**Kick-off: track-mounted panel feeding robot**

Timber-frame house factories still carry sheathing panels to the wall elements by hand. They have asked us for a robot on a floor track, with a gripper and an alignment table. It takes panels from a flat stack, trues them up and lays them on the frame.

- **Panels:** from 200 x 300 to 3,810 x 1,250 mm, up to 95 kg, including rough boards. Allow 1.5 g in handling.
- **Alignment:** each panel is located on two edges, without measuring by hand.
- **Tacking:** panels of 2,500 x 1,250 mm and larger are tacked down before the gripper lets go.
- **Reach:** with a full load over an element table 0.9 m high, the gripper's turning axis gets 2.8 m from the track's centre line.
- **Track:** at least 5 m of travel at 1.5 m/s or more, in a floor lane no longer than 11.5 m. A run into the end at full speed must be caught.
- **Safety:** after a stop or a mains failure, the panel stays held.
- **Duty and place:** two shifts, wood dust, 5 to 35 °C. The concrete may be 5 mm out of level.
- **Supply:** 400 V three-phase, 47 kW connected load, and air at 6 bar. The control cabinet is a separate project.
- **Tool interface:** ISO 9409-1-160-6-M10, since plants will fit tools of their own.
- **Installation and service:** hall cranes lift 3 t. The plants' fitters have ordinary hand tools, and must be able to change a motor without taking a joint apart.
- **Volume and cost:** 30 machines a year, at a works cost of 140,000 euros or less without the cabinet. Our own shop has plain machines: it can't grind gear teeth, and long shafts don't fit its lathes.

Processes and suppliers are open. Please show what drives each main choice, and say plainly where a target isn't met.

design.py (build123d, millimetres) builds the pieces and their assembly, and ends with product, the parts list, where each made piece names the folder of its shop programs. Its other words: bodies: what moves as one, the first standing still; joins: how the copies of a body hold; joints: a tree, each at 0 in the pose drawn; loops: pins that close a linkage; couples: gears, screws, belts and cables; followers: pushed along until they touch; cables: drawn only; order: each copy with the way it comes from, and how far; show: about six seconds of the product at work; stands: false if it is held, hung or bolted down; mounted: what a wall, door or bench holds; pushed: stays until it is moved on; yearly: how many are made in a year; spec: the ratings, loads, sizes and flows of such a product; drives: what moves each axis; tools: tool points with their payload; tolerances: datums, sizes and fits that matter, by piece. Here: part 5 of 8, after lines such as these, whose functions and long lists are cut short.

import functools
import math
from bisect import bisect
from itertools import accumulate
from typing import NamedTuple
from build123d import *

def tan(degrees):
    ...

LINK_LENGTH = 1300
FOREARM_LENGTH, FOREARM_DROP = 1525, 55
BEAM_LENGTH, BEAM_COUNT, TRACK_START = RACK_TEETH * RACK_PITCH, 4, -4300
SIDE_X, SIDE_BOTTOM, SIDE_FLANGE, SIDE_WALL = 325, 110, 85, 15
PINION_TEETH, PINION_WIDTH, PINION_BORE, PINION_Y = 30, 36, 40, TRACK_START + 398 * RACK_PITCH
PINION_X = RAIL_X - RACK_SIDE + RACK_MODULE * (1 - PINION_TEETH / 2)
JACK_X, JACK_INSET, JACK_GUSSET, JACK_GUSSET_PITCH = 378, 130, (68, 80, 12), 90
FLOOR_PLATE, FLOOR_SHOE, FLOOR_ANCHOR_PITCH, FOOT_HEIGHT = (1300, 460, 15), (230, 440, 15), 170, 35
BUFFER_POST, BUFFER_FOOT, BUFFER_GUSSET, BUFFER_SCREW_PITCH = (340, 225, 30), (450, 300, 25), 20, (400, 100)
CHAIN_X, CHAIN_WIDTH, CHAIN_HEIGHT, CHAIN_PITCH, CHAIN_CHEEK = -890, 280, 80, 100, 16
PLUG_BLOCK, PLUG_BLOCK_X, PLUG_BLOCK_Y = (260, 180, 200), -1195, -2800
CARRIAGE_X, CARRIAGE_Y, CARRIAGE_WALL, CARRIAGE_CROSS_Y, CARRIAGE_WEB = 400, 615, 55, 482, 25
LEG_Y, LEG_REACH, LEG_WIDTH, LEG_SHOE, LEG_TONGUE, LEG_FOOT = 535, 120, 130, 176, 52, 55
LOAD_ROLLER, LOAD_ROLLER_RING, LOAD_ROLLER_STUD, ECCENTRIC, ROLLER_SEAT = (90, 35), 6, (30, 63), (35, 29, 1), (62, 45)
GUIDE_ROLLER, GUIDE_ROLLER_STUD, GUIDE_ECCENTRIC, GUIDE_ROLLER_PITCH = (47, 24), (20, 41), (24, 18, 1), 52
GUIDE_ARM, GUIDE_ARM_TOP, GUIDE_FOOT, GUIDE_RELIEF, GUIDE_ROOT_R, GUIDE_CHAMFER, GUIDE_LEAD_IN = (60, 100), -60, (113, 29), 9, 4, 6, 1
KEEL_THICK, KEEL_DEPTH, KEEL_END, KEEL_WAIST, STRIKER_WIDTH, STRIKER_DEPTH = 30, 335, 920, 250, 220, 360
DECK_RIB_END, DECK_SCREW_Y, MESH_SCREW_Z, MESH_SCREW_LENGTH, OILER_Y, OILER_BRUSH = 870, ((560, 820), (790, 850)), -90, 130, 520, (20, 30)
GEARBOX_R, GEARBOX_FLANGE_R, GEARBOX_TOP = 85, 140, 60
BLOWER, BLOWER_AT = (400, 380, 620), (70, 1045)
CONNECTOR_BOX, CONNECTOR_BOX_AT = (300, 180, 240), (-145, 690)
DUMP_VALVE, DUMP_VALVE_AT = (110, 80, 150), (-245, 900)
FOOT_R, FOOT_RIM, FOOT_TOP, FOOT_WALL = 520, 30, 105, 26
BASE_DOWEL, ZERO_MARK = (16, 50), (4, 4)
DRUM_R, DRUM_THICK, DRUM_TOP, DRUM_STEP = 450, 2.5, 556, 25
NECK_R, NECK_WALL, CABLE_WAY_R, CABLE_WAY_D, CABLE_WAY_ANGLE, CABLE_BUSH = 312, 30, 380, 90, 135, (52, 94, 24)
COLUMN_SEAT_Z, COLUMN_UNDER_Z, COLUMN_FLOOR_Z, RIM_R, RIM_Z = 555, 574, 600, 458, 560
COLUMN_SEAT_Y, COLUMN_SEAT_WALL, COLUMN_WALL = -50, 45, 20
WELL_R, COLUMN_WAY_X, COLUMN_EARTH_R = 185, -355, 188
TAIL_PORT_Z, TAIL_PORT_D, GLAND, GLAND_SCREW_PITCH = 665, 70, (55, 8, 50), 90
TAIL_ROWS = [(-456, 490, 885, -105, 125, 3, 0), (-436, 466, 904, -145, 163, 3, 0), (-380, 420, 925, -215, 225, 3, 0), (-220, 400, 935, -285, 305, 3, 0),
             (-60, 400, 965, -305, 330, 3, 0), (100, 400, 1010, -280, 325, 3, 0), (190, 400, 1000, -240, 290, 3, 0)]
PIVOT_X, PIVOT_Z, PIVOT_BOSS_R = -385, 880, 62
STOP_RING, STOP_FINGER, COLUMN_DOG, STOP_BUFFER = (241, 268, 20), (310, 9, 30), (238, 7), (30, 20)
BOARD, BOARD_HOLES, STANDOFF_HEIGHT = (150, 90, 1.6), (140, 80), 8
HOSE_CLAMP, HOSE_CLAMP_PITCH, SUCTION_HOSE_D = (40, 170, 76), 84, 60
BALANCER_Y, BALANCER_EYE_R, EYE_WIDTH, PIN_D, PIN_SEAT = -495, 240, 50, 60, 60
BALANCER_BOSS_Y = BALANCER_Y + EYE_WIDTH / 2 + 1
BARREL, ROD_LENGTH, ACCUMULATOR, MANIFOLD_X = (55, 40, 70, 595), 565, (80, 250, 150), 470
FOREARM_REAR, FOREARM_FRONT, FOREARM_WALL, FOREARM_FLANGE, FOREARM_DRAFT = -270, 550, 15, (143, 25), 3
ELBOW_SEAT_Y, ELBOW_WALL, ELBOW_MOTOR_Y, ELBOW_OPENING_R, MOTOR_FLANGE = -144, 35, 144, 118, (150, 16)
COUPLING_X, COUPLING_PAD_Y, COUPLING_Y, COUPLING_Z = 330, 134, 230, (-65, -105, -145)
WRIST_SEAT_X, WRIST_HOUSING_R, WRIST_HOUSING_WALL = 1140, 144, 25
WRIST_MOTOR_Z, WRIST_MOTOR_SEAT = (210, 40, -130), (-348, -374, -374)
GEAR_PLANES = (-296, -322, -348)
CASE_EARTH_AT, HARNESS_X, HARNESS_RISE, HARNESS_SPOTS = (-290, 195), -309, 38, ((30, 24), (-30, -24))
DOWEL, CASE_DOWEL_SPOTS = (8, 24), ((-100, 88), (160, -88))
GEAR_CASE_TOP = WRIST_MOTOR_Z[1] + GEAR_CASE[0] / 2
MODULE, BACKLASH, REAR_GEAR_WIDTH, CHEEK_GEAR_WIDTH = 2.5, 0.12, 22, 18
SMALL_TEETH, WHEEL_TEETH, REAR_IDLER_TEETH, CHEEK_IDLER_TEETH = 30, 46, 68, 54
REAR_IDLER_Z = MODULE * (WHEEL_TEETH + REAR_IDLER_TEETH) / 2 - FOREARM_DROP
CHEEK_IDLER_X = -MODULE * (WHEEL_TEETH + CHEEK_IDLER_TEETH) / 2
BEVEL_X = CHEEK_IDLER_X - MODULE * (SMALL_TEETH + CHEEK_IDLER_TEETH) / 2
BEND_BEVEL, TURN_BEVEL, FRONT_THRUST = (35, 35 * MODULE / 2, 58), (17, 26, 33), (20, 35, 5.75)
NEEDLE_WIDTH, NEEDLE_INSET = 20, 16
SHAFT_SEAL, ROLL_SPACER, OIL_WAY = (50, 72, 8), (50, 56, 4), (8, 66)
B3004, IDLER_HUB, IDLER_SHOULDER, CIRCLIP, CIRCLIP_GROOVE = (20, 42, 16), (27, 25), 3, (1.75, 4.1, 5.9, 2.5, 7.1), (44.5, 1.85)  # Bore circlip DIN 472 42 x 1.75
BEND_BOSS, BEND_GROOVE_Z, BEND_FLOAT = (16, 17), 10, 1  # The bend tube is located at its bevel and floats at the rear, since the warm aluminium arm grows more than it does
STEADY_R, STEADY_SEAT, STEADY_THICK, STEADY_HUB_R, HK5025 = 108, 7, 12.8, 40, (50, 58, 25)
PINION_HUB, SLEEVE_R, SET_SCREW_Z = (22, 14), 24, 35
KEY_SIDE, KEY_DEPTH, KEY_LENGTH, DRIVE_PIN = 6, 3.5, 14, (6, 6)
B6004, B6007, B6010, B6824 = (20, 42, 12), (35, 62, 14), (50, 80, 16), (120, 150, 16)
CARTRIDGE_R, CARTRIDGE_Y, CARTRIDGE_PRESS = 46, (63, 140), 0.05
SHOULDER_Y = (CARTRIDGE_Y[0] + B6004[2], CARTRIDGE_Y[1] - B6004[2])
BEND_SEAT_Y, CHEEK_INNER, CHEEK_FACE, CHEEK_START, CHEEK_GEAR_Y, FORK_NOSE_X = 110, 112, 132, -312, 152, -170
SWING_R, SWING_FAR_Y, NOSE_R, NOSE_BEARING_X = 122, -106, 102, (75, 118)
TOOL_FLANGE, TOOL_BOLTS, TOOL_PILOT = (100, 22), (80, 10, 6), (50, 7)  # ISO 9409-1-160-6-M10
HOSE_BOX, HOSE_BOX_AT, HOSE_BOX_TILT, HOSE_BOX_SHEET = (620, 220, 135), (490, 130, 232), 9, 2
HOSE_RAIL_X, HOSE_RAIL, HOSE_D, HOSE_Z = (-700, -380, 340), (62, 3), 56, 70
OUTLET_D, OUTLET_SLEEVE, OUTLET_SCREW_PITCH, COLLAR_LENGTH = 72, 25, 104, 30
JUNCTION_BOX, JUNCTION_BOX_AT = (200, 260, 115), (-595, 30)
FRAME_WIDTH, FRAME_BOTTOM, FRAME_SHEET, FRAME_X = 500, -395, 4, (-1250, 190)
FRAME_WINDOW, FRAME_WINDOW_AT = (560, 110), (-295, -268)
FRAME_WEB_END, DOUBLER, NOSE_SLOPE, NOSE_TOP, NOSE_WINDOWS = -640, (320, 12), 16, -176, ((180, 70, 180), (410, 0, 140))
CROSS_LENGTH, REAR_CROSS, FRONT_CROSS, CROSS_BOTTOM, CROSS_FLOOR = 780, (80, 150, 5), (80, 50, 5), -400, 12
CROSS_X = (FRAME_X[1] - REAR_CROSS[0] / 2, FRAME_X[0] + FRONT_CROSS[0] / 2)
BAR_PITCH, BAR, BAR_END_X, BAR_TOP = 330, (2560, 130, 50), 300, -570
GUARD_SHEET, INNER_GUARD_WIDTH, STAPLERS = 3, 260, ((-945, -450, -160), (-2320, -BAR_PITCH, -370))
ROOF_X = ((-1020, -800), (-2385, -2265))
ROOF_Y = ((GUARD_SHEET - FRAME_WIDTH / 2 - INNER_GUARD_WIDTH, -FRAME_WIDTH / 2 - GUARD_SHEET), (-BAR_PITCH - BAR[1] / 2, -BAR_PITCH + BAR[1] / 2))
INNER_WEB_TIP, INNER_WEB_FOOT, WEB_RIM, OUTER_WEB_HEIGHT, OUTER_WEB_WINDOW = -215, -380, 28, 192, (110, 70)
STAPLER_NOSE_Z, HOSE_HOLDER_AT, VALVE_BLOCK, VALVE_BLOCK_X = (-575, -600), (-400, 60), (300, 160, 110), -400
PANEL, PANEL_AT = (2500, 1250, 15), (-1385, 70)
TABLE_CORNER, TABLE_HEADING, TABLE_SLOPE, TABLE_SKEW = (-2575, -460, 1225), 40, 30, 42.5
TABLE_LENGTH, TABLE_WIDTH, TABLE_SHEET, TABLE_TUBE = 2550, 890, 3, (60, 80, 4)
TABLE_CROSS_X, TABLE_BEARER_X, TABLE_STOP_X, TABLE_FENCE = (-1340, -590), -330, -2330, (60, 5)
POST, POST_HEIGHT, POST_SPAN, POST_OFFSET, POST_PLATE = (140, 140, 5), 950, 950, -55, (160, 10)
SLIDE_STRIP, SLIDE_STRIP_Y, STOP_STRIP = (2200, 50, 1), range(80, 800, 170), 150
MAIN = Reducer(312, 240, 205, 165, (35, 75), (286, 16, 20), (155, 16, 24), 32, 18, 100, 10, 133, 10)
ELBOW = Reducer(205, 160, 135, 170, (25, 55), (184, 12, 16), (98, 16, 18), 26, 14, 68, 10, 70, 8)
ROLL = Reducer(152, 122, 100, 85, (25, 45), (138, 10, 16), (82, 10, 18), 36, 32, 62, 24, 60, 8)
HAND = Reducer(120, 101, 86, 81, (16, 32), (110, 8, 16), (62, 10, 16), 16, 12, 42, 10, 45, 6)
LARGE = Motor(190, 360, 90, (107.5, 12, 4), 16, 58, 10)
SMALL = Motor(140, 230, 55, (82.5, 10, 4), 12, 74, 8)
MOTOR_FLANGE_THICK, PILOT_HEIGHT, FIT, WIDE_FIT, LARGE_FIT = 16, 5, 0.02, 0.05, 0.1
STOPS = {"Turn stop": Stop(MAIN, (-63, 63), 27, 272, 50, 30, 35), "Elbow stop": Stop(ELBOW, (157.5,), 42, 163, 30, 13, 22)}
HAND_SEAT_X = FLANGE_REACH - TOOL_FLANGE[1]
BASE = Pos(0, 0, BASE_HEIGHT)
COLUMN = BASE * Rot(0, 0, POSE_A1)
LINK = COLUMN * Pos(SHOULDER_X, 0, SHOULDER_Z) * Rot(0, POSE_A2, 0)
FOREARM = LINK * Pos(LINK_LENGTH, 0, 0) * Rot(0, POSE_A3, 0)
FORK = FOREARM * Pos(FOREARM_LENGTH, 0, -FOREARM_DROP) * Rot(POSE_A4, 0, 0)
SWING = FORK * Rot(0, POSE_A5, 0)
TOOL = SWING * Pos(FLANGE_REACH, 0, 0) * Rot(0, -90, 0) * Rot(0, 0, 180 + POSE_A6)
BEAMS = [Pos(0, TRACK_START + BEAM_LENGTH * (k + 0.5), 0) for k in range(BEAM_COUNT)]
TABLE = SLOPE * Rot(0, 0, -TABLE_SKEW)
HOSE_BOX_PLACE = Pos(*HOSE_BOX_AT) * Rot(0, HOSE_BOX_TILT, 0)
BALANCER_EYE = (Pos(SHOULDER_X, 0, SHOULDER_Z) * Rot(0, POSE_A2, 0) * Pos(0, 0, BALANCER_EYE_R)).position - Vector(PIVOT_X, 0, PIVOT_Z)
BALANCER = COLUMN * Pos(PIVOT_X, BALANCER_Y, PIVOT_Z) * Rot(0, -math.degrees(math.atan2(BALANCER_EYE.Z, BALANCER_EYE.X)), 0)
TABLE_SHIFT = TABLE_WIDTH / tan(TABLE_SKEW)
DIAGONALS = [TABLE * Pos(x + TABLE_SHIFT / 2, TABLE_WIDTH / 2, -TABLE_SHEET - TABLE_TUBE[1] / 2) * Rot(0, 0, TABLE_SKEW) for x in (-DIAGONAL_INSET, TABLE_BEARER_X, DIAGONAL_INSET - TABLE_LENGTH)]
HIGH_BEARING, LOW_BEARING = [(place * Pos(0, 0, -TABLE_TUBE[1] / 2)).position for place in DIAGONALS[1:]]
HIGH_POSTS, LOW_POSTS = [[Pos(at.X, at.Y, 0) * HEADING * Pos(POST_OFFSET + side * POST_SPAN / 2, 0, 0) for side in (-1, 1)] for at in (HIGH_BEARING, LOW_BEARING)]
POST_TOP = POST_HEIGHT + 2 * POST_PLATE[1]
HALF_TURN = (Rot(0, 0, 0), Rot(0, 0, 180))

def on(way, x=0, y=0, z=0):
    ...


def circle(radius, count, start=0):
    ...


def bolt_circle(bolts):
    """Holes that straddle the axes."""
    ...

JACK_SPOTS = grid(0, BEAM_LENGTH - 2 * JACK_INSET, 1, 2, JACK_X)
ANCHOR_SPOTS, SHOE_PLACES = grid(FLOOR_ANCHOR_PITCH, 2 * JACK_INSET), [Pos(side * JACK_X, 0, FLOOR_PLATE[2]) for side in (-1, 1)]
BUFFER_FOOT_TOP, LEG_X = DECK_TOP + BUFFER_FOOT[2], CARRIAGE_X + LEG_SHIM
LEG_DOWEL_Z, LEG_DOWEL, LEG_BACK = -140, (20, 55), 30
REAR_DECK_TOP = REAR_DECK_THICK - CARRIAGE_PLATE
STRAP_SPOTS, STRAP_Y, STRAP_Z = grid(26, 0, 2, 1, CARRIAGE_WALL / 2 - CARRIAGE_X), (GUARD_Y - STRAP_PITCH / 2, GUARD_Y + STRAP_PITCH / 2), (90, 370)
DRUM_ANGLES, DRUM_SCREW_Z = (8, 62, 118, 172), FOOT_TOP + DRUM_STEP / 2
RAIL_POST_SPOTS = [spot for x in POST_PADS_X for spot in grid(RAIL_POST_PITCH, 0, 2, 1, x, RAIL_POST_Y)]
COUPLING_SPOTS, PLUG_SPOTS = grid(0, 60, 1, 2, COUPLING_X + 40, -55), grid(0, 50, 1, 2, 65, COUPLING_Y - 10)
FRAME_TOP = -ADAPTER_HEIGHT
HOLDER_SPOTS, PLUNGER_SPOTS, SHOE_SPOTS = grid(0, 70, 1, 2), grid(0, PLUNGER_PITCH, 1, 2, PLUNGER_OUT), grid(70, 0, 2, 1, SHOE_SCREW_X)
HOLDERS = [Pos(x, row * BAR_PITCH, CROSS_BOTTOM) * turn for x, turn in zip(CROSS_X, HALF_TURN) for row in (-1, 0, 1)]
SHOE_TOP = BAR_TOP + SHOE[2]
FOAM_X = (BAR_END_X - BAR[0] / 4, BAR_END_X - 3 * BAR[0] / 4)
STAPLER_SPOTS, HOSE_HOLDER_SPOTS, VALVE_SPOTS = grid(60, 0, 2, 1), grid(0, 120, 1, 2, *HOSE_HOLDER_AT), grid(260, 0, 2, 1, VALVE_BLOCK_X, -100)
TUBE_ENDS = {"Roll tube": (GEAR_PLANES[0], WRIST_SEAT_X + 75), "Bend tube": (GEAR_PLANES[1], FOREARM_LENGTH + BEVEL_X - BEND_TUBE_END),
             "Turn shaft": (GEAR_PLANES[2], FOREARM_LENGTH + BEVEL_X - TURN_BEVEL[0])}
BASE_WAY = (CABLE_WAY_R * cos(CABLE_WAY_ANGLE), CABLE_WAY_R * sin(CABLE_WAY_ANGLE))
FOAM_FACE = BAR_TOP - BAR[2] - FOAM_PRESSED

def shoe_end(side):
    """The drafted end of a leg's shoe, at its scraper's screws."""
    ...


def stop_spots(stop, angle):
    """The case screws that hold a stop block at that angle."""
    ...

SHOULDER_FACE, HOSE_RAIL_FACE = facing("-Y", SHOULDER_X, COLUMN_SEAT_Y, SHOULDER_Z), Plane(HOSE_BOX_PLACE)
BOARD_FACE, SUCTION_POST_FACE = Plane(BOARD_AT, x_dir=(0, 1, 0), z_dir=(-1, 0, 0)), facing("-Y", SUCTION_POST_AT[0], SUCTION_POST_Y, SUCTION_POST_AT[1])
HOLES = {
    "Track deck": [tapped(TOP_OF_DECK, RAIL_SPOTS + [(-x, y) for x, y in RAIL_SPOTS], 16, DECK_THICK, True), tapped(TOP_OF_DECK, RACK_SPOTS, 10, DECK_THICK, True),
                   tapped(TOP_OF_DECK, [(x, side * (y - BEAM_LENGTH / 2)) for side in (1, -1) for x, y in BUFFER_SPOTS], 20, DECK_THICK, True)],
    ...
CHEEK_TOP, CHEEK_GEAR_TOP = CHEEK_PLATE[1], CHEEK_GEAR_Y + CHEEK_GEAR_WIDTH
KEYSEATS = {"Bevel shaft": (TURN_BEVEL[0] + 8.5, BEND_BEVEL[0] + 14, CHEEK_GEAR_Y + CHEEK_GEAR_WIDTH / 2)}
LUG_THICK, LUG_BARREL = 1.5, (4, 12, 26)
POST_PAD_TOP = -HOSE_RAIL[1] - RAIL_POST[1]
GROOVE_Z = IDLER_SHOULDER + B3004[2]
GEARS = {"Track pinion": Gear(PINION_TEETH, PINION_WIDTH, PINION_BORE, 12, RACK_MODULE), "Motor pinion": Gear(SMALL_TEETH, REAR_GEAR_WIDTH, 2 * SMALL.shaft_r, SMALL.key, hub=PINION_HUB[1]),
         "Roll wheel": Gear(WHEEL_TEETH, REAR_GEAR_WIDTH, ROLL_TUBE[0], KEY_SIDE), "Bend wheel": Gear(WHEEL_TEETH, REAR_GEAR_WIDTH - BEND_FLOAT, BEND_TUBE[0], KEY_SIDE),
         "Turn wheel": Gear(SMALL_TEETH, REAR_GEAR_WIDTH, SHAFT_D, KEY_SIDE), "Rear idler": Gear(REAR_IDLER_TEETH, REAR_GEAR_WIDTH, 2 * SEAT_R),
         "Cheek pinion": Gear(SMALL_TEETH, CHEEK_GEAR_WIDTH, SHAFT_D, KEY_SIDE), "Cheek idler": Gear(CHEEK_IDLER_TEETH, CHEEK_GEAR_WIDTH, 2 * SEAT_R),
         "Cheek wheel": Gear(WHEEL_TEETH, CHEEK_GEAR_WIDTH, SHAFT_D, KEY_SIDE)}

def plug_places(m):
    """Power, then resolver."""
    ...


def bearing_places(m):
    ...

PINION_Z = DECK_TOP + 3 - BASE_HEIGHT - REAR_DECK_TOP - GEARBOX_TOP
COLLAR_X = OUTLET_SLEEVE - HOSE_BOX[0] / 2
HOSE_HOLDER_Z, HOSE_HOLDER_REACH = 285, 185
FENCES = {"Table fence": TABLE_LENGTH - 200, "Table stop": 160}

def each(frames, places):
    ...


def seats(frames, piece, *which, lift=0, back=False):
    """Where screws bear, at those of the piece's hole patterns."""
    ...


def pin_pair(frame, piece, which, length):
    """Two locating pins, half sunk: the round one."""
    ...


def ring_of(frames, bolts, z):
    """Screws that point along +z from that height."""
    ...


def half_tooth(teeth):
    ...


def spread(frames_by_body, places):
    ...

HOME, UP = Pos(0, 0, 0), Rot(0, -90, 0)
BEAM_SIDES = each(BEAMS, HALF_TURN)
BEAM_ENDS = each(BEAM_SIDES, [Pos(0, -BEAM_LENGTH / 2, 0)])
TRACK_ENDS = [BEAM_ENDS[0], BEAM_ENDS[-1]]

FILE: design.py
LEGS = [BASE * turn * Pos(LEG_X, y, 0) for turn in HALF_TURN for y in (-LEG_Y, LEG_Y)]
LOAD_ROLLERS, SCRAPERS = seats(LEGS, "Carriage leg", 1, back=True), each(LEGS, [shoe_end(side).location for side in (-1, 1)])
GUIDE_LEGS, GUIDE_ARMS = LEGS[2:], [BASE * Pos(CARRIAGE_WALL - CARRIAGE_X, y, 0) for y in (-LEG_Y, LEG_Y)]
GUIDE_ROLLERS = seats(GUIDE_ARMS, "Guide arm", 2)
END_RAILS = each([Pos(0, TRACK_START + BEAM_LENGTH * k, 0) for k in (0.25, BEAM_COUNT - 0.25)], HALF_TURN)
STRAPS = [BASE * Pos(0, y, 0) for y in STRAP_Y]
GEARBOX = BASE * on("-Z", PINION_X, PINION_Y, REAR_DECK_TOP + GEARBOX_TOP)
PINION = GEARBOX * half_tooth(PINION_TEETH)
BOARD_PLACE, STOP_RING_PLACE = COLUMN * BOARD_FACE.location, BASE * Pos(0, 0, COLUMN_SEAT_Z - MAIN.flange[0])
PINS = {"column": [COLUMN * on("-Y", PIVOT_X, BALANCER_BOSS_Y, PIVOT_Z)], "link arm": [LINK * on("-Y", 0, BALANCER_BOSS_Y, BALANCER_EYE_R)]}
MOTOR_FLANGE_PLACE = FOREARM * on("+Y", 0, ELBOW_MOTOR_Y)
ELBOW_MOTOR_FACE = ELBOW_MOTOR_Y + MOTOR_FLANGE[1]
EXTENSION, HOUSING = FOREARM * on("+X", FOREARM_FRONT, 0, -FOREARM_DROP), FOREARM * on("+X", WRIST_SEAT_X, 0, -FOREARM_DROP)
BOX = FOREARM * HOSE_BOX_PLACE
CHEEKS = [FORK * on("+Y"), FORK * on("-Y")]
CHEEK_FACES = each(CHEEKS, [Pos(0, 0, CHEEK_FACE)])
BEVEL_SHAFTS = each(CHEEKS, [Pos(BEVEL_X, 0, 0)])
CHEEK_IDLERS = each(CHEEKS, [Pos(CHEEK_IDLER_X, 0, CHEEK_GEAR_TOP) * Rot(180, 0, 0) * half_tooth(CHEEK_IDLER_TEETH)])
REAR_IDLER = FOREARM * on("+X", GEAR_PLANES[0], 0, REAR_IDLER_Z) * half_tooth(REAR_IDLER_TEETH)
SHAFTS = {name: FOREARM * on("+X", start, 0, -FOREARM_DROP) for name, (start, _) in TUBE_ENDS.items()}
BEVEL_APEX = FOREARM * on("-X", FOREARM_LENGTH + BEVEL_X, 0, -FOREARM_DROP)
BARS = [TOOL * Pos(0, row * BAR_PITCH, 0) for row in (-1, 0, 1)]
GRIPPER_HOLDERS = each(TOOL, HOLDERS)
SHOES = each(GRIPPER_HOLDERS, [Pos(0, 0, SHOE_TOP - CROSS_BOTTOM)])
PLUNGERS = each(GRIPPER_HOLDERS, [Pos(x, y, 0) for x, y in PLUNGER_SPOTS])
HOSE_HOLDER = TOOL * Pos(*HOSE_HOLDER_AT, FRAME_TOP)
WINDOWS = [TOOL * on(way, FRAME_WINDOW_AT[0], side * FRAME_WIDTH / 2, FRAME_WINDOW_AT[1]) for way, side in (("-Y", -1), ("+Y", 1))]
INNER_GUARDS, OUTER_GUARDS = [each(TOOL, [Pos(0, left, 0), Pos(0, right + GUARD_SHEET, 0)]) for left, right in ROOF_Y]
TUBE_Z = -TABLE_SHEET - TABLE_TUBE[1] / 2
FENCE_PLACE = TABLE * Pos(TABLE_SHIFT - TABLE_LENGTH / 2 - TABLE_FENCE[0] / 2, TABLE_WIDTH - TABLE_FENCE[0], 0)
TABLE_STOP_PLACE, STRIP_ON_FENCE = TABLE * Pos(TABLE_STOP_X, FENCES["Table stop"] / 2, 0) * Rot(0, 0, 90), on("-Y", z=SLIDE_STRIP[1] / 2 + 2 * SLIDE_STRIP[2])

# Each reducer: its size, then body and place of its carrier, and of its case. The order is A1 to A6.
REDUCERS = [(MAIN, "column", COLUMN * on("-Z", z=COLUMN_SEAT_Z), "carriage", BASE * on("-Z", z=COLUMN_SEAT_Z)),
            (MAIN, "column", COLUMN * SHOULDER_FACE.location, "link arm", LINK * on("-Y", 0, COLUMN_SEAT_Y)),
            (ELBOW, "forearm", FOREARM * on("-Y", 0, ELBOW_SEAT_Y), "link arm", LINK * on("-Y", LINK_LENGTH, ELBOW_SEAT_Y)),
            (ROLL, "forearm", HOUSING, "fork", FORK * on("+X", WRIST_SEAT_X - FOREARM_LENGTH)),
            (HAND, "fork", FORK * on("-Y", 0, BEND_SEAT_Y), "swing body", SWING * on("-Y", 0, BEND_SEAT_Y)),
            (HAND, "gripper", TOOL * on("+Z", z=TOOL_FLANGE[1]), "swing body", SWING * on("-X", HAND_SEAT_X))]
REDUCER_SIZES = {"Main": MAIN, "Elbow": ELBOW, "Roll": ROLL, "Hand": HAND}
STOP_CASES = [REDUCERS[0][4], REDUCERS[2][4]]
TURN_STOPS, ELBOW_STOPS = [[case * Rot(0, 0, angle) * Pos(0, 0, stop.reducer.flange[0]) * Rot(180, 0, 0) for angle in stop.angles] for case, stop in zip(STOP_CASES, STOPS.values())]
# Each motor: its axis, the body that carries it, the place of its case, and of its rotor.
MOTORS = {"Large": [("track", "carriage", GEARBOX * HALF_TURN[1], GEARBOX), ("A1", "column", REDUCERS[0][2] * HALF_TURN[1], REDUCERS[0][2]), ("A2", "column", REDUCERS[1][2] * HALF_TURN[1], REDUCERS[1][2]),
                    ("A3", "forearm", FOREARM * on("-Y", 0, ELBOW_MOTOR_FACE) * HALF_TURN[1], FOREARM * on("-Y", 0, ELBOW_MOTOR_FACE))],
          "Small": [(axis, "forearm", FOREARM * on("+X", x, 0, z) * Rot(0, 0, -90), FOREARM * on("+X", x, 0, z) * turn)
                    for axis, x, z, turn in zip(("A4", "A5", "A6"), WRIST_MOTOR_SEAT, WRIST_MOTOR_Z, (HOME, half_tooth(SMALL_TEETH), half_tooth(SMALL_TEETH)))]}
MOTOR_SIZES = {"Large": LARGE, "Small": SMALL}
BEND_INPUT_KEY_Z, TURN_INPUT_KEY_Z = BEND_SEAT_Y - CHEEK_GEAR_Y - CHEEK_GEAR_WIDTH / 2, HAND_SEAT_X - KEYSEATS["Bevel shaft"][0]


def gathered(pairs):
    """Places by body from pairs (body, places), in their order."""
    places = {}
    for name, more in pairs:
        places.setdefault(name, []).extend(more)
    return places


def motor_places(size):
    m, units = MOTOR_SIZES[size], MOTORS[size]
    fixed = lambda places: gathered((name, each(case, places)) for _, name, case, _ in units)
    return {**{f"{size} motor {part}": fixed([HOME]) for part in ("case", "stator", "brake", "resolver")}, f"{size} motor bearing": fixed(bearing_places(m)), f"{size} motor plug": fixed(plug_places(m)),
            f"{size} motor rotor": {f"{axis} rotor": [rotor] for axis, _, _, rotor in units}, f"{size} motor screw": fixed(ring_of(HOME, m.bolts, -MOTOR_FLANGE_THICK))}


def reducer_places(size):
    r = REDUCER_SIZES[size]
    inner = lambda places: gathered((name, each(frame, places)) for kind, name, frame, _, _ in REDUCERS if kind is r)
    outer = lambda places: gathered((name, each(frame, places)) for kind, _, _, name, frame in REDUCERS if kind is r)
    held = [spot for stop in STOPS.values() if stop.reducer is r for angle in stop.angles for spot in stop_spots(stop, angle)]
    screws = gathered((name, [frame * Pos(*spot, r.flange[0]) * Rot(180, 0, 0) for spot in bolt_circle(r.case_bolts) if spot not in held or frame not in STOP_CASES]) for kind, _, _, name, frame in REDUCERS if kind is r)
    return {f"{size} reducer case": outer([HOME]), f"{size} reducer bearing": outer([Pos(0, 0, share * r.length) for share in (0.16, 0.61)]), f"{size} reducer seal": outer([HOME]),
            f"{size} reducer carrier": inner([HOME]), f"{size} reducer disc": inner([Pos(0, 0, share * r.length) for share in (0.312, 0.458)]),
            f"{size} reducer crank": inner([Pos(x, y, 0) for x, y in circle(r.crank_at, 3)]), f"{size} case screw": screws}


# Each 6004 ball bearing: the body of its inner ring, of its outer ring, and its place.
SMALL_BEARINGS = [*[(f"{axis} bevel shaft", "fork", shaft * Pos(0, 0, z)) for axis, shaft in zip(("A5", "A6"), BEVEL_SHAFTS) for z in (CARTRIDGE_Y[0], SHOULDER_Y[1])],
                  ("A5 input", "fork", CHEEKS[0] * Pos(0, 0, SHOULDER_Y[1])),
                  *[("cross shaft", "fork", CHEEKS[1] * Pos(0, 0, z)) for z in (CARTRIDGE_Y[0], SHOULDER_Y[1])],
                  *[("A6 input", "swing body", SWING * on("+X", x)) for x in (NOSE_BEARING_X[0], NOSE_BEARING_X[1] - B6004[2])]]
ROLL_BEARING, BEND_BEARING = FOREARM * on("+X", FOREARM_REAR, 0, -FOREARM_DROP), REDUCERS[3][4] * Pos(0, 0, ROLL.length + BEND_GROOVE_Z - B6007[2])
IDLERS = {"rear idler": REAR_IDLER, "A5 idler": CHEEK_IDLERS[0], "A6 idler": CHEEK_IDLERS[1]}
RETAINER_PLACE = SWING * on("+X", NOSE_BEARING_X[1])
SWING_BEARING, STEADY = FORK * on("+Y", 0, SWING_FAR_Y), EXTENSION * Pos(0, 0, STEADY_SEAT)
MOTOR_PINIONS = {f"{axis} rotor": rotor * Pos(0, 0, plane - seat) for (axis, _, _, rotor), plane, seat in zip(MOTORS["Small"], GEAR_PLANES, WRIST_MOTOR_SEAT)}
REAR_IDLER_PIN, CHEEK_IDLER_PINS = FOREARM * on("-X", FOREARM_REAR, 0, REAR_IDLER_Z), each(CHEEK_FACES, [Pos(CHEEK_IDLER_X, 0, 0)])
FLOOR_PLATES = [Pos(0, TRACK_START + k * BEAM_LENGTH, 0) for k in range(BEAM_COUNT + 1)]
FLOOR_SHOES, RAILS = each(FLOOR_PLATES, SHOE_PLACES), each(FLOOR_PLATES[1:-1], HALF_TURN)
TROUGHS, GLAND_PLACE = each([*BEAMS, BEAMS[-1] * Pos(0, BEAM_LENGTH, 0)], [Pos(CHAIN_X, 0, 0)]), COLUMN * on("-X", TAIL_ROWS[0][0], 0, TAIL_PORT_Z)
# Earth lugs: the track's lie in pairs across its joints, on the chain's side, and the first takes the feed.
TRACK_LUGS = [seat * Rot(0, 0, turn) for seat, turn in zip(seats(BEAM_SIDES[1::2], "Track side", 1), (90, 90, *(-90, 90) * (BEAM_COUNT - 2), -90))]
EARTH_LUGS = {"floor": TRACK_LUGS, "carriage": seats(BASE, "Rear deck", 3) + each(seats(BASE, "Base", -1), [Rot(0, 0, 90)]), "column": each(seats(COLUMN, "Column", 7), [Rot(0, 0, 90)]),
              "link arm": seats(LINK, "Link arm", 6), "forearm": [seat * Rot(0, 0, turn) for seat, turn in zip(seats(FOREARM, "Gear case", 8, 9), (90, -90))]}


def needle_places(tube):
    """At the ends and the thirds, so that the shaft inside doesn't whirl at the motor's top speed."""
    start, end = TUBE_ENDS[tube]
    return each(SHAFTS[tube], [Pos(0, 0, NEEDLE_INSET + (end - start - 2 * NEEDLE_INSET - NEEDLE_WIDTH) * k / 3) for k in range(4)])


def pin_places(tube, length):
    return each(SHAFTS[tube], HOLES[tube][0].seats(KEY_SIDE - KEY_DEPTH - length))


BASE_PINS, CASE_PINS, ADAPTER_PINS = pin_pair(BASE, "Carriage plate", 1, BASE_DOWEL[1]), pin_pair(FOREARM, "Forearm", 7, DOWEL[1]), pin_pair(TOOL, "Gripper adapter", 3, DOWEL[1])
PLACES = {
    "Floor plate": {"floor": FLOOR_PLATES}, "Floor shoe": {"floor": FLOOR_SHOES}, "Floor anchor": {"floor": seats(FLOOR_SHOES, "Floor shoe", 0)},
    "Track deck": {"floor": BEAMS}, "Track side": {"floor": BEAM_SIDES}, "Track end": {"floor": BEAM_ENDS}, "Rail": {"floor": RAILS}, "End rail": {"floor": END_RAILS}, "Rack": {"floor": BEAMS},
    "Jack gusset": {"floor": each(BEAM_SIDES, [Pos(SIDE_X + SIDE_WALL, y + side * JACK_GUSSET_PITCH / 2, SIDE_BOTTOM + SIDE_WALL) for _, y in JACK_SPOTS for side in (-1, 1)])},
    "Rail screw": {"floor": seats(RAILS, "Rail", 0) + seats(END_RAILS, "End rail", 0)}, "Rack screw": {"floor": seats(BEAMS, "Rack", 0)}, "Jack screw": {"floor": seats(BEAM_SIDES, "Track side", 0)},
    "Jack nut": {"floor": seats(BEAM_SIDES, "Track side", 0, back=True)}, "Jack foot": {"floor": each(BEAM_SIDES, [Pos(x, y, FLOOR_PLATE[2] + FLOOR_SHOE[2]) for x, y in JACK_SPOTS])},
    "Jack lock nut": {"floor": each(BEAM_SIDES, [Pos(x, y, FLOOR_PLATE[2] + FLOOR_SHOE[2] + FOOT_HEIGHT) for x, y in JACK_SPOTS])},
    "Joint screw": {"floor": seats(BEAM_ENDS[1:-1], "Track end", 0, back=True)},
    "Buffer foot": {"floor": TRACK_ENDS}, "Buffer post": {"floor": TRACK_ENDS}, "Buffer gusset": {"floor": each(TRACK_ENDS, [Pos(side * (BUFFER_POST[0] - BUFFER_GUSSET) / 2, 0, 0) for side in (-1, 1)])},
    "Buffer post screw": {"floor": seats(TRACK_ENDS, "Buffer foot", 0)}, "Track buffer": {"floor": seats(TRACK_ENDS, "Buffer post", 0)},
    "Chain trough": {"floor": TROUGHS}, "Lower chain": {"floor": [Pos(CHAIN_X, 0, 0)]}, "Plug block": {"floor": [Pos(PLUG_BLOCK_X, PLUG_BLOCK_Y, 0)]},
    "Inner glide bar": {"floor": TROUGHS[:1]}, "Outer glide bar": {"floor": TROUGHS[:1]},
    "Trough screw": {"floor": seats(TROUGHS[1], "Chain trough", 0, 1) + seats(TROUGHS[0], "Chain trough", 3, 4)}, "Trough anchor": {"floor": seats(TROUGHS, "Chain trough", 2)},
    "Earth lug": EARTH_LUGS, "Earth screw": spread(EARTH_LUGS, [Pos(0, 0, LUG_THICK)]),

    "Carriage plate": {"carriage": [BASE]}, **{f"Carriage {part}": {"carriage": each(BASE, HALF_TURN)} for part in ("beam", "web")},
    **{piece: {"carriage": [BASE]} for piece in ("Keel", "Deck rib")}, "Carriage rib": {"carriage": [BASE * HALF_TURN[1]]},
    "Front striker": {"carriage": [BASE * Pos(0, CARRIAGE_WEB - CARRIAGE_CROSS_Y, 0)]}, "Rear striker": {"carriage": [BASE * Pos(0, KEEL_END + CARRIAGE_WEB, 0)]},
    "Mesh screw": {"carriage": [BASE * on("-X", PINION_X - GEARBOX_R - MESH_SCREW_LENGTH, PINION_Y, MESH_SCREW_Z)]}, "Mesh nut": {"carriage": seats(BASE, "Keel", 1)},
    "Rack oiler": {"carriage": seats(BASE, "Rear deck", 4)}, "Dump valve": {"carriage": [BASE * Pos(*DUMP_VALVE_AT, REAR_DECK_TOP)]},
    "Base dowel": {"carriage": BASE_PINS[0]}, "Base diamond pin": {"carriage": BASE_PINS[1]},
    "Leg shim": {"carriage": LEGS}, "Load roller": {"carriage": LOAD_ROLLERS}, "Roller nut": {"carriage": each(LOAD_ROLLERS, [Pos(0, ECCENTRIC[2], -ROLLER_SEAT[1]) * Rot(180, 0, 0)])},
    "Rail scraper": {"carriage": SCRAPERS}, "Scraper screw": {"carriage": seats(SCRAPERS, "Rail scraper", 0)},
    "Carriage leg": {"carriage": LEGS}, "Leg screw": {"carriage": seats(LEGS, "Carriage leg", 0)}, "Roller": {"carriage": seats(GUIDE_LEGS, "Carriage leg", 2)},
    "Leg dowel": {"carriage": seats(LEGS, "Carriage leg", 3, lift=-LEG_DOWEL[1])},
    "Guide arm": {"carriage": GUIDE_ARMS}, "Guide screw": {"carriage": seats(GUIDE_ARMS, "Guide arm", 0)}, "Guide dowel": {"carriage": seats(GUIDE_ARMS, "Guide arm", 1, lift=-LEG_BACK)},
    "Guide roller": {"carriage": GUIDE_ROLLERS}, "Guide nut": {"carriage": each(GUIDE_ROLLERS, [Pos(0, GUIDE_ECCENTRIC[2], -GUIDE_FOOT[1]) * Rot(180, 0, 0)])},
    "Rear deck": {"carriage": [BASE]}, "Rear deck screw": {"carriage": seats(BASE, "Rear deck", 0)},
    "Gearbox case": {"carriage": [GEARBOX]}, "Gearbox sun": {"track rotor": [GEARBOX]}, "Gearbox output": {"pinion": [PINION]}, "Track pinion": {"pinion": [PINION * Pos(0, 0, -PINION_Z - PINION_WIDTH)]},
    "Gearbox screw": {"carriage": seats(BASE, "Rear deck", 1, lift=20)}, "Blower": {"carriage": [BASE * Pos(*BLOWER_AT, REAR_DECK_TOP)]},
    "Connector box": {"carriage": [BASE * Pos(*CONNECTOR_BOX_AT, REAR_DECK_TOP)]}, "Deck screw": {"carriage": seats(BASE, "Rear deck", 2, lift=6)},
    "Chain bracket": {"carriage": [BASE]}, "Bracket rib": {"carriage": [BASE]}, "Bracket screw": {"carriage": seats(BASE, "Chain bracket", 0)}, "Upper chain": {"carriage": [Pos(CHAIN_X, 0, 0)]}, "Chain screw": {"carriage": seats(BASE, "Chain bracket", 1)},
    "Guard strap": {"carriage": STRAPS}, "Strap screw": {"carriage": seats(STRAPS, "Guard strap", 0)}, "Guard board": {"carriage": [BASE]},
    "Guard screw": {"carriage": seats(STRAPS, "Guard strap", 1)}, "Guard washer": {"carriage": seats(BASE, "Guard board", 0)}, "Guard nut": {"carriage": seats(BASE, "Guard board", 0, lift=2)},
    "Base": {"carriage": [BASE]}, "Foot screw": {"carriage": seats(BASE, "Base", 0)}, "Drum half": {"carriage": each(BASE, HALF_TURN)},
    "Drum screw": {"carriage": seats(each(BASE, HALF_TURN), "Drum half", *range(len(DRUM_ANGLES)))},
    "Cable bush": {"carriage": [BASE * Pos(*BASE_WAY, FOOT_TOP + DRUM_STEP - CABLE_BUSH[2])], "column": [COLUMN * Pos(COLUMN_WAY_X, 0, COLUMN_UNDER_Z)]},

    **{name: places for size in MOTORS for name, places in motor_places(size).items()},
    **{name: places for size in REDUCER_SIZES for name, places in reducer_places(size).items()},
    "Main input gear": {"A1 rotor": [REDUCERS[0][2]], "A2 rotor": [REDUCERS[1][2]]}, "Elbow input gear": {"A3 rotor": [REDUCERS[2][2]]}, "Roll input gear": {"roll tube": [HOUSING]},
    "Bend input gear": {"A5 input": [REDUCERS[4][2]]}, "Turn input gear": {"A6 input": [REDUCERS[5][4]]},
    "Input set screw": {f"{axis} rotor": [rotor * on("+Y", 0, SLEEVE_R, SET_SCREW_Z)] for axis, _, _, rotor in MOTORS["Large"]},

    "Turn stop": {"carriage": TURN_STOPS}, "Turn stop screw": {"carriage": seats(TURN_STOPS, "Turn stop", 0)}, "Elbow stop": {"link arm": ELBOW_STOPS}, "Elbow stop screw": {"link arm": seats(ELBOW_STOPS, "Elbow stop", 0)},
    "Stop buffer": {"carriage": seats(TURN_STOPS[0], "Turn stop", 1) + seats(TURN_STOPS[1], "Turn stop", 2), "link arm": seats(ELBOW_STOPS, "Elbow stop", 1, 2)},
    "Stop ring": {"stop ring": [STOP_RING_PLACE]}, "Stop finger": {"stop ring": [STOP_RING_PLACE * Pos(0, 0, STOP_RING[2])]},
    "Column": {"column": [COLUMN]}, "Main carrier screw": {"column": seats(COLUMN, "Column", 0, 1, back=True)},
    "Standoff": {"column": seats(COLUMN, "Column", 3)}, "Resolver board": {"column": [BOARD_PLACE * Pos(0, 0, STANDOFF_HEIGHT)]}, "Board screw": {"column": seats(COLUMN, "Column", 3, lift=STANDOFF_HEIGHT + BOARD[2])},
    "Board cover": {"column": [BOARD_PLACE]}, "Board cover screw": {"column": seats(BOARD_PLACE, "Board cover", 0)},
    "Balancer pin": PINS, "Balancer screw": spread(PINS, [Pos(0, 0, EYE_WIDTH + 14)]), "Balancer barrel": {"balancer": [BALANCER]},
    "Accumulator": {"balancer": [BALANCER * on("-X", MANIFOLD_X - 25, 0, side * ACCUMULATOR[2]) for side in (1, -1)]}, "Balancer rod": {"balancer rod": [BALANCER * Pos(BALANCER_EYE.length, 0, 0)]},
    "Link arm": {"link arm": [LINK]}, "Shoulder buffer": {"link arm": seats(LINK, "Link arm", 3, 4)},
    "Hose gland": {"column": [GLAND_PLACE]}, "Hose gland screw": {"column": seats(COLUMN, "Column", 6, lift=GLAND[1])},
    "Hose clamp": {"link arm": seats(LINK, "Link arm", 5)}, "Hose clamp screw": {"link arm": seats(LINK, "Link arm", 5, lift=HOSE_CLAMP[2])},

    "Harness holder": {"forearm": [FOREARM * Pos(HARNESS_X, 0, GEAR_CASE_TOP)]}, "Harness screw": {"forearm": seats(FOREARM, "Gear case", 7, lift=6)},

    "Forearm": {"forearm": [FOREARM]}, "Elbow washer": {"forearm": seats(FOREARM, "Forearm", 0, back=True)}, "Elbow carrier screw": {"forearm": each(seats(FOREARM, "Forearm", 0, back=True), [Pos(0, 0, 3)])},
    "Motor flange": {"forearm": [MOTOR_FLANGE_PLACE]}, "Motor flange screw": {"forearm": seats(MOTOR_FLANGE_PLACE, "Motor flange", 0)},
    "Gear case": {"forearm": [FOREARM]}, "Long case screw": {"forearm": seats(FOREARM, "Gear case", 0)}, "Short case screw": {"forearm": seats(FOREARM, "Gear case", 1)},
    "Arm extension": {"forearm": [EXTENSION]}, "Extension screw": {"forearm": seats(FOREARM, "Forearm", 2, back=True)},
    "Wrist housing": {"forearm": [HOUSING]}, "Housing screw": {"forearm": seats(HOUSING, "Wrist housing", 0)}, "Roll carrier screw": {"forearm": seats(HOUSING, "Wrist housing", 1, back=True)},
    "Steady plate": {"forearm": [STEADY]}, "Steady bearing": {"forearm": [STEADY * Pos(0, 0, -STEADY_THICK)]},
    "Motor pinion": spread(MOTOR_PINIONS, [HOME]), "Pinion set screw": spread(MOTOR_PINIONS, HOLES["Motor pinion"][0].seats()),
    "Rear idler pin": {"forearm": [REAR_IDLER_PIN]}, "Rear idler": {"rear idler": [REAR_IDLER]},
    "Idler screw": {"forearm": seats(REAR_IDLER_PIN, "Rear idler pin", 0), "fork": seats(CHEEK_IDLER_PINS, "Cheek idler pin", 0)},
    "Roll tube": {"roll tube": [SHAFTS["Roll tube"]]}, "Roll wheel": {"roll tube": [SHAFTS["Roll tube"]]}, "Large needle bearing": {"roll tube": needle_places("Roll tube")},
    "Bend tube": {"bend tube": [SHAFTS["Bend tube"]]}, "Bend wheel": {"bend tube": [SHAFTS["Bend tube"]]}, "Small needle bearing": {"bend tube": needle_places("Bend tube")},
    "Roll seal": {"forearm": [ROLL_BEARING * on("-Z", z=B6010[2] + 2 + SHAFT_SEAL[2])]}, "Roll spacer": {"roll tube": [SHAFTS["Roll tube"] * Pos(0, 0, REAR_GEAR_WIDTH)]},
    "Case dowel": {"forearm": CASE_PINS[0]}, "Case diamond pin": {"forearm": CASE_PINS[1]},
    "Motor key": spread(MOTOR_PINIONS, [Pos(0, 0, REAR_GEAR_WIDTH / 2)]), "Idler circlip": spread(IDLERS, [Pos(0, 0, GROOVE_Z)]), "Idler bearing outer": spread(IDLERS, [Pos(0, 0, IDLER_SHOULDER)]),
    "Idler bearing inner": spread({"forearm": REAR_IDLER, "fork": CHEEK_IDLERS}, [Pos(0, 0, IDLER_SHOULDER)]),
    "Nose spacer": {"A6 input": [SWING * on("+X", TURN_BEVEL[2])]}, "Bearing spacer": {"A6 input": [SWING * on("+X", NOSE_BEARING_X[0] + B6004[2])]},
    "Bearing retainer": {"swing body": [RETAINER_PLACE]}, "Retainer screw": {"swing body": seats(RETAINER_PLACE, "Bearing retainer", 0)}, "Ram plug": {"swing body": seats(SWING, "Swing body", 5, lift=-1)},
    "Turn shaft": {"turn shaft": [SHAFTS["Turn shaft"]]}, "Turn wheel": {"turn shaft": [SHAFTS["Turn shaft"]]},
    "Large thrust bearing": {"bend tube": [SHAFTS["Bend tube"] * Pos(0, 0, GEARS["Bend wheel"].width)]}, "Small thrust bearing": {"turn shaft": [SHAFTS["Turn shaft"] * Pos(0, 0, REAR_GEAR_WIDTH)]},
    "Tube pin": {"roll tube": pin_places("Roll tube", DRIVE_PIN[1]), "bend tube": pin_places("Bend tube", DRIVE_PIN[1])}, "Shaft pin": {"turn shaft": pin_places("Turn shaft", 16)},
    "Roll bearing inner": {"roll tube": [ROLL_BEARING]}, "Roll bearing outer": {"forearm": [ROLL_BEARING]}, "Bend bearing inner": {"bend tube": [BEND_BEARING]}, "Bend bearing outer": {"fork": [BEND_BEARING]},
    "Bend circlip": {"fork": [BEND_BEARING * Pos(0, 0, B6007[2])]}, "Bend bevel": {"bend tube": [BEVEL_APEX]}, "Bend bevel wheel": {"A5 bevel shaft": BEVEL_SHAFTS[:1]},
    "Bevel shim": {"bend tube": [BEVEL_APEX * Pos(0, 0, BEND_BEVEL[2])]}, "Front thrust bearing": {"turn shaft": [BEVEL_APEX * Pos(0, 0, TURN_BEVEL[2])]},
    "Short spacer": {"A5 bevel shaft": [BEVEL_SHAFTS[0] * Pos(0, 0, BEND_BEVEL[2])]}, "Long spacer": spread({"A6 bevel shaft": BEVEL_SHAFTS[1], "cross shaft": CHEEKS[1]}, [Pos(0, 0, TURN_BEVEL[2])]),
    "Gear spacer": spread({"A5 bevel shaft": BEVEL_SHAFTS[0], "A6 bevel shaft": BEVEL_SHAFTS[1], "cross shaft": CHEEKS[1], "A5 input": CHEEKS[0]}, [Pos(0, 0, CARTRIDGE_Y[1])]),
    "Turn bevel": {"turn shaft": [BEVEL_APEX], "A6 bevel shaft": BEVEL_SHAFTS[1:], "cross shaft": CHEEKS[1:], "A6 input": [REDUCERS[5][4] * on("-Z", z=HAND_SEAT_X)]},

    "Fork": {"fork": [FORK]}, "Bevel cartridge": {"fork": BEVEL_SHAFTS}, "Bevel shaft": {"A5 bevel shaft": BEVEL_SHAFTS[:1], "A6 bevel shaft": BEVEL_SHAFTS[1:], "cross shaft": CHEEKS[1:]},
    "Cheek pinion": spread({"A5 bevel shaft": BEVEL_SHAFTS[0], "A6 bevel shaft": BEVEL_SHAFTS[1]}, [Pos(0, 0, CHEEK_GEAR_Y)]),
    "Cheek idler pin": {"fork": CHEEK_IDLER_PINS}, "Cheek idler": {"A5 idler": CHEEK_IDLERS[:1], "A6 idler": CHEEK_IDLERS[1:]},
    "Cheek wheel": spread({"A5 input": CHEEKS[0], "cross shaft": CHEEKS[1]}, [Pos(0, 0, CHEEK_GEAR_Y)]),
    "Cheek plate": {"fork": CHEEK_FACES[:1]}, "Trunnion": {"fork": CHEEK_FACES[1:]}, "Cheek screw": {"fork": seats(CHEEK_FACES, "Trunnion", 0)}, "Bend carrier screw": {"fork": seats(CHEEK_FACES[0], "Cheek plate", 1)},
    "Cheek cover": {"fork": CHEEK_FACES}, "Cheek cover screw": {"fork": seats(CHEEK_FACES, "Cheek cover", 0)}, "Oil plug": {"fork": seats(CHEEK_FACES, "Cheek cover", 1), "forearm": seats(FOREARM, "Gear case", 6)},
    "Key": {"A5 bevel shaft": each(BEVEL_SHAFTS[0], [Pos(0, 0, z) for z in KEYSEATS["Bevel shaft"][1:]]), "A6 bevel shaft": each(BEVEL_SHAFTS[1], [Pos(0, 0, z) for z in KEYSEATS["Bevel shaft"][::2]]),
            "cross shaft": each(CHEEKS[1], [Pos(0, 0, z) for z in KEYSEATS["Bevel shaft"][::2]]), "A5 input": [REDUCERS[4][2] * Pos(0, 0, BEND_INPUT_KEY_Z)], "A6 input": [REDUCERS[5][4] * Pos(0, 0, TURN_INPUT_KEY_Z)]},
    "Small bearing inner": [(inner, place) for inner, _, place in SMALL_BEARINGS], "Small bearing outer": [(outer, place) for _, outer, place in SMALL_BEARINGS],
    "Swing body": {"swing body": [SWING]}, "Swing bearing inner": {"fork": [SWING_BEARING]}, "Swing bearing outer": {"swing body": [SWING_BEARING]},
    "Tool flange": {"gripper": [TOOL]}, "Tool flange screw": {"gripper": seats(TOOL, "Tool flange", 0)}, "Tool dowel": {"gripper": seats(TOOL, "Gripper adapter", 1, lift=-14)},

    "Rail post": {"forearm": each(BOX, [Pos(x, y, POST_PAD_TOP) for x, y in RAIL_POST_SPOTS])}, "Hose rail": {"forearm": [BOX]}, "Rail post screw": {"forearm": seats(BOX, "Hose rail", 0)},
    "Junction box": {"forearm": [BOX * Pos(*JUNCTION_BOX_AT, 0)]}, "Junction screw": {"forearm": seats(BOX, "Hose rail", 1, back=True)},
    "Box end": {"forearm": each(BOX, HALF_TURN)}, "Box end screw": {"forearm": seats(each(BOX, HALF_TURN), "Box end", 0)}, "Box end nut": {"forearm": seats(BOX, "Hose rail", 2, back=True)},
    "Hose spring": {"forearm": [BOX * on("+X", COLLAR_X + COLLAR_LENGTH, 0, HOSE_Z)]}, "Hose collar": {"forearm": [BOX * on("+X", COLLAR_X, 0, HOSE_Z)]},
    "Hose outlet": {"forearm": each(each(BOX, HALF_TURN), [on("+X", HOSE_BOX[0] / 2, 0, HOSE_Z)])}, "Outlet screw": {"forearm": seats(each(BOX, HALF_TURN), "Box end", 1)},
    "Box rear cap": {"forearm": [BOX]}, "Box cover": {"forearm": [BOX]}, "Box front cap": {"forearm": [BOX]},
    "Box screw": {"forearm": [seat for side in (0, 1) for cover in ("Box rear cap", "Box cover", "Box front cap") for seat in seats(BOX, cover, side)]}, "Box nut": {"forearm": seats(BOX, "Hose rail", 3, 4, back=True)},
    "Coupling plate": {"forearm": [FOREARM]}, "Coupling plate screw": {"forearm": seats(FOREARM, "Coupling plate", 0)}, "Coupling": {"forearm": seats(FOREARM, "Coupling plate", 2)},
    "Coupling nut": {"forearm": seats(FOREARM, "Coupling plate", 2, back=True)},
    "Plug hood": {"forearm": [FOREARM * on("+X", COUPLING_X + 4, COUPLING_Y - 10, PLUG_SPOTS[0][0])]}, "Plug hood screw": {"forearm": seats(FOREARM, "Coupling plate", 1)},

    "Gripper adapter": {"gripper": [TOOL]}, "Adapter screw": {"gripper": seats(TOOL, "Gripper adapter", 0, back=True)}, "Gripper frame": {"gripper": [TOOL]},
    "Frame doubler": {"gripper": [TOOL * Pos(0, 0, FRAME_TOP - FRAME_SHEET)]}, "Frame screw": {"gripper": seats(TOOL * Pos(0, 0, FRAME_TOP - FRAME_SHEET), "Frame doubler", 0)},
    "Rear cross tube": {"gripper": [TOOL * Pos(CROSS_X[0], 0, CROSS_BOTTOM)]}, "Front cross tube": {"gripper": [TOOL * Pos(CROSS_X[1], 0, CROSS_BOTTOM)]},
    "Tube cap": {"gripper": [TOOL * on(way, CROSS_X[0], side * CROSS_LENGTH / 2, CROSS_BOTTOM + REAR_CROSS[1] / 2) for way, side in (("-Y", -1), ("+Y", 1))]},
    "Window cover": {"gripper": WINDOWS}, "Window screw": {"gripper": seats(WINDOWS, "Window cover", 0)}, "Window nut": {"gripper": seats(TOOL, "Gripper frame", 3, 4, back=True)},
    "Plunger holder": {"gripper": GRIPPER_HOLDERS}, "Holder screw": {"gripper": seats(GRIPPER_HOLDERS, "Plunger holder", 0)}, "Plunger sleeve": {"gripper": PLUNGERS}, "Plunger rod": {"gripper": PLUNGERS},
    "Bar shoe": {"gripper": SHOES}, "Shoe screw": {"gripper": seats(SHOES, "Bar shoe", 0)}, "Suction bar": {"gripper": BARS},
    "Bar cap": {"gripper": [bar * on(way, x, 0, BAR_TOP - BAR[2] / 2) for way, x in (("+X", BAR_END_X), ("-X", BAR_END_X - BAR[0])) for bar in BARS]},
    "Foam pad": {"gripper": each(BARS, [Pos(x, 0, BAR_TOP - BAR[2]) for x in FOAM_X])}, "Hose nipple": {"gripper": seats(BARS, "Suction bar", 1)},
    "Inner guard": {"gripper": INNER_GUARDS}, "Inner roof": {"gripper": [TOOL]}, "Outer guard": {"gripper": OUTER_GUARDS}, "Outer roof": {"gripper": [TOOL]},
    "Inner web": {"gripper": [TOOL * Pos(ROOF_X[0][1] - GUARD_SHEET, 0, 0)]}, "Inner brace": {"gripper": [TOOL * Pos(ROOF_X[0][0] - GUARD_SHEET, 0, 0)]},
    "Frame floor": {"gripper": [TOOL * Pos(0, 0, FRAME_BOTTOM)]}, "Frame nose": {"gripper": [TOOL * Pos(FRAME_WEB_END, 0, NOSE_TOP) * Rot(0, -NOSE_SLOPE, 0)]},
    "Bulkhead": {"gripper": [TOOL * Pos(x, 0, 0) for x in (FRAME_WEB_END, -DOUBLER[0] / 2 - FRAME_SHEET)]}, "Rear bulkhead": {"gripper": [TOOL * Pos(DOUBLER[0] / 2, 0, 0)]},
    "Adapter dowel": {"gripper": ADAPTER_PINS[0]}, "Adapter diamond pin": {"gripper": ADAPTER_PINS[1]},
    "Suction post": {"column": [COLUMN * SUCTION_POST_FACE.location]}, "Hose ring": {"forearm": seats(BOX, "Hose rail", 5), "gripper": seats(TOOL, "Gripper frame", 5)},
    "Hose ring nut": {"forearm": seats(BOX, "Hose rail", 5, back=True), "gripper": seats(TOOL, "Gripper frame", 5, back=True)},
    "Outer web": {"gripper": [TOOL * on("-X", ROOF_X[1][1], -BAR_PITCH, STAPLERS[1][2] - GUARD_SHEET - OUTER_WEB_HEIGHT / 2)]},
    "Outer guard screw": {"gripper": seats(OUTER_GUARDS[0], "Outer guard", 0) + seats(OUTER_GUARDS[1], "Outer guard", 0, back=True)},
    "Inner stapler": {"gripper": [TOOL * Pos(*STAPLERS[0]) * Pos(0, 0, -GUARD_SHEET)]}, "Outer stapler": {"gripper": [TOOL * Pos(*STAPLERS[1]) * Pos(0, 0, -GUARD_SHEET)]},
    "Stapler screw": {"gripper": seats(TOOL, "Inner roof", 0) + seats(TOOL, "Outer roof", 0)},
    "Hose holder": {"gripper": [HOSE_HOLDER]}, "Hose protector": {"gripper": [HOSE_HOLDER * on("+X", HOSE_HOLDER_REACH - 70, 0, HOSE_HOLDER_Z)]},
    "Valve block": {"gripper": [TOOL * on("-Z", VALVE_BLOCK_X, VALVE_SPOTS[0][1], FRAME_TOP - FRAME_SHEET)]},
    "Valve screw": {"gripper": seats(TOOL, "Gripper frame", 2)}, "Hose holder screw": {"gripper": seats(TOOL, "Gripper frame", 1, lift=8)},
    "Hose holder nut": {"gripper": seats(TOOL, "Gripper frame", 1, back=True)},
    "Panel": {"gripper": [TOOL * Pos(*PANEL_AT, FOAM_FACE)]},

    "Table rail": {"floor": [TABLE * Pos(y / tan(TABLE_SKEW) - TABLE_LENGTH / 2, y, TUBE_Z) for y in (TABLE_TUBE[0] / 2, TABLE_WIDTH - TABLE_TUBE[0] / 2)]},
    "Table diagonal": {"floor": DIAGONALS}, "Table rung": {"floor": [TABLE * Pos(x, TABLE_WIDTH / 2, TUBE_Z) * Rot(0, 0, 90) for x in TABLE_CROSS_X]},
    "Table sheet": {"floor": each(TABLE * Pos((TABLE_SHIFT - TABLE_LENGTH) / 2, TABLE_WIDTH / 2, 0), HALF_TURN)},
    "Table fence": {"floor": [FENCE_PLACE]}, "Stop strip": {"floor": [TABLE_STOP_PLACE * STRIP_ON_FENCE]},
    "Slide strip": {"floor": [*[TABLE * Pos(y / tan(TABLE_SKEW) - TABLE_LENGTH / 2, y, 0) for y in SLIDE_STRIP_Y], FENCE_PLACE * STRIP_ON_FENCE]},
    "Table stop": {"floor": [TABLE_STOP_PLACE]},
    "Table foot": {"floor": HIGH_POSTS + LOW_POSTS}, "Table anchor": {"floor": seats(HIGH_POSTS + LOW_POSTS, "Table foot", 0)},
    "Post plate": {"floor": each(HIGH_POSTS, [Pos(0, 0, POST_TOP - POST_PLATE[1])])}, "Table post": {"floor": each(HIGH_POSTS, [Pos(0, 0, POST_TOP / 2) * UP])},
    "Table beam": {"floor": [HIGH_POSTS[0] * Pos(POST_SPAN / 2, 0, POST_TOP - POST_PLATE[1] - POST[1] / 2)]},
    "Table gusset": {"floor": [HIGH_POSTS[1] * Pos(-POST[0] / 2, 0, POST_TOP - POST_PLATE[1] - POST[1])]},
    "Table saddle": {"floor": each(HIGH_POSTS, [Pos(0, 0, (POST_TOP + HIGH_BEARING.Z) / 2) * UP])}, "Table stub": {"floor": each(LOW_POSTS, [Pos(0, 0, (POST_PLATE[1] + LOW_BEARING.Z) / 2) * UP])},
}
COPIES = {piece: [(name, place) for name, places in carried.items() for place in places] if isinstance(carried, dict) else carried for piece, carried in PLACES.items()}
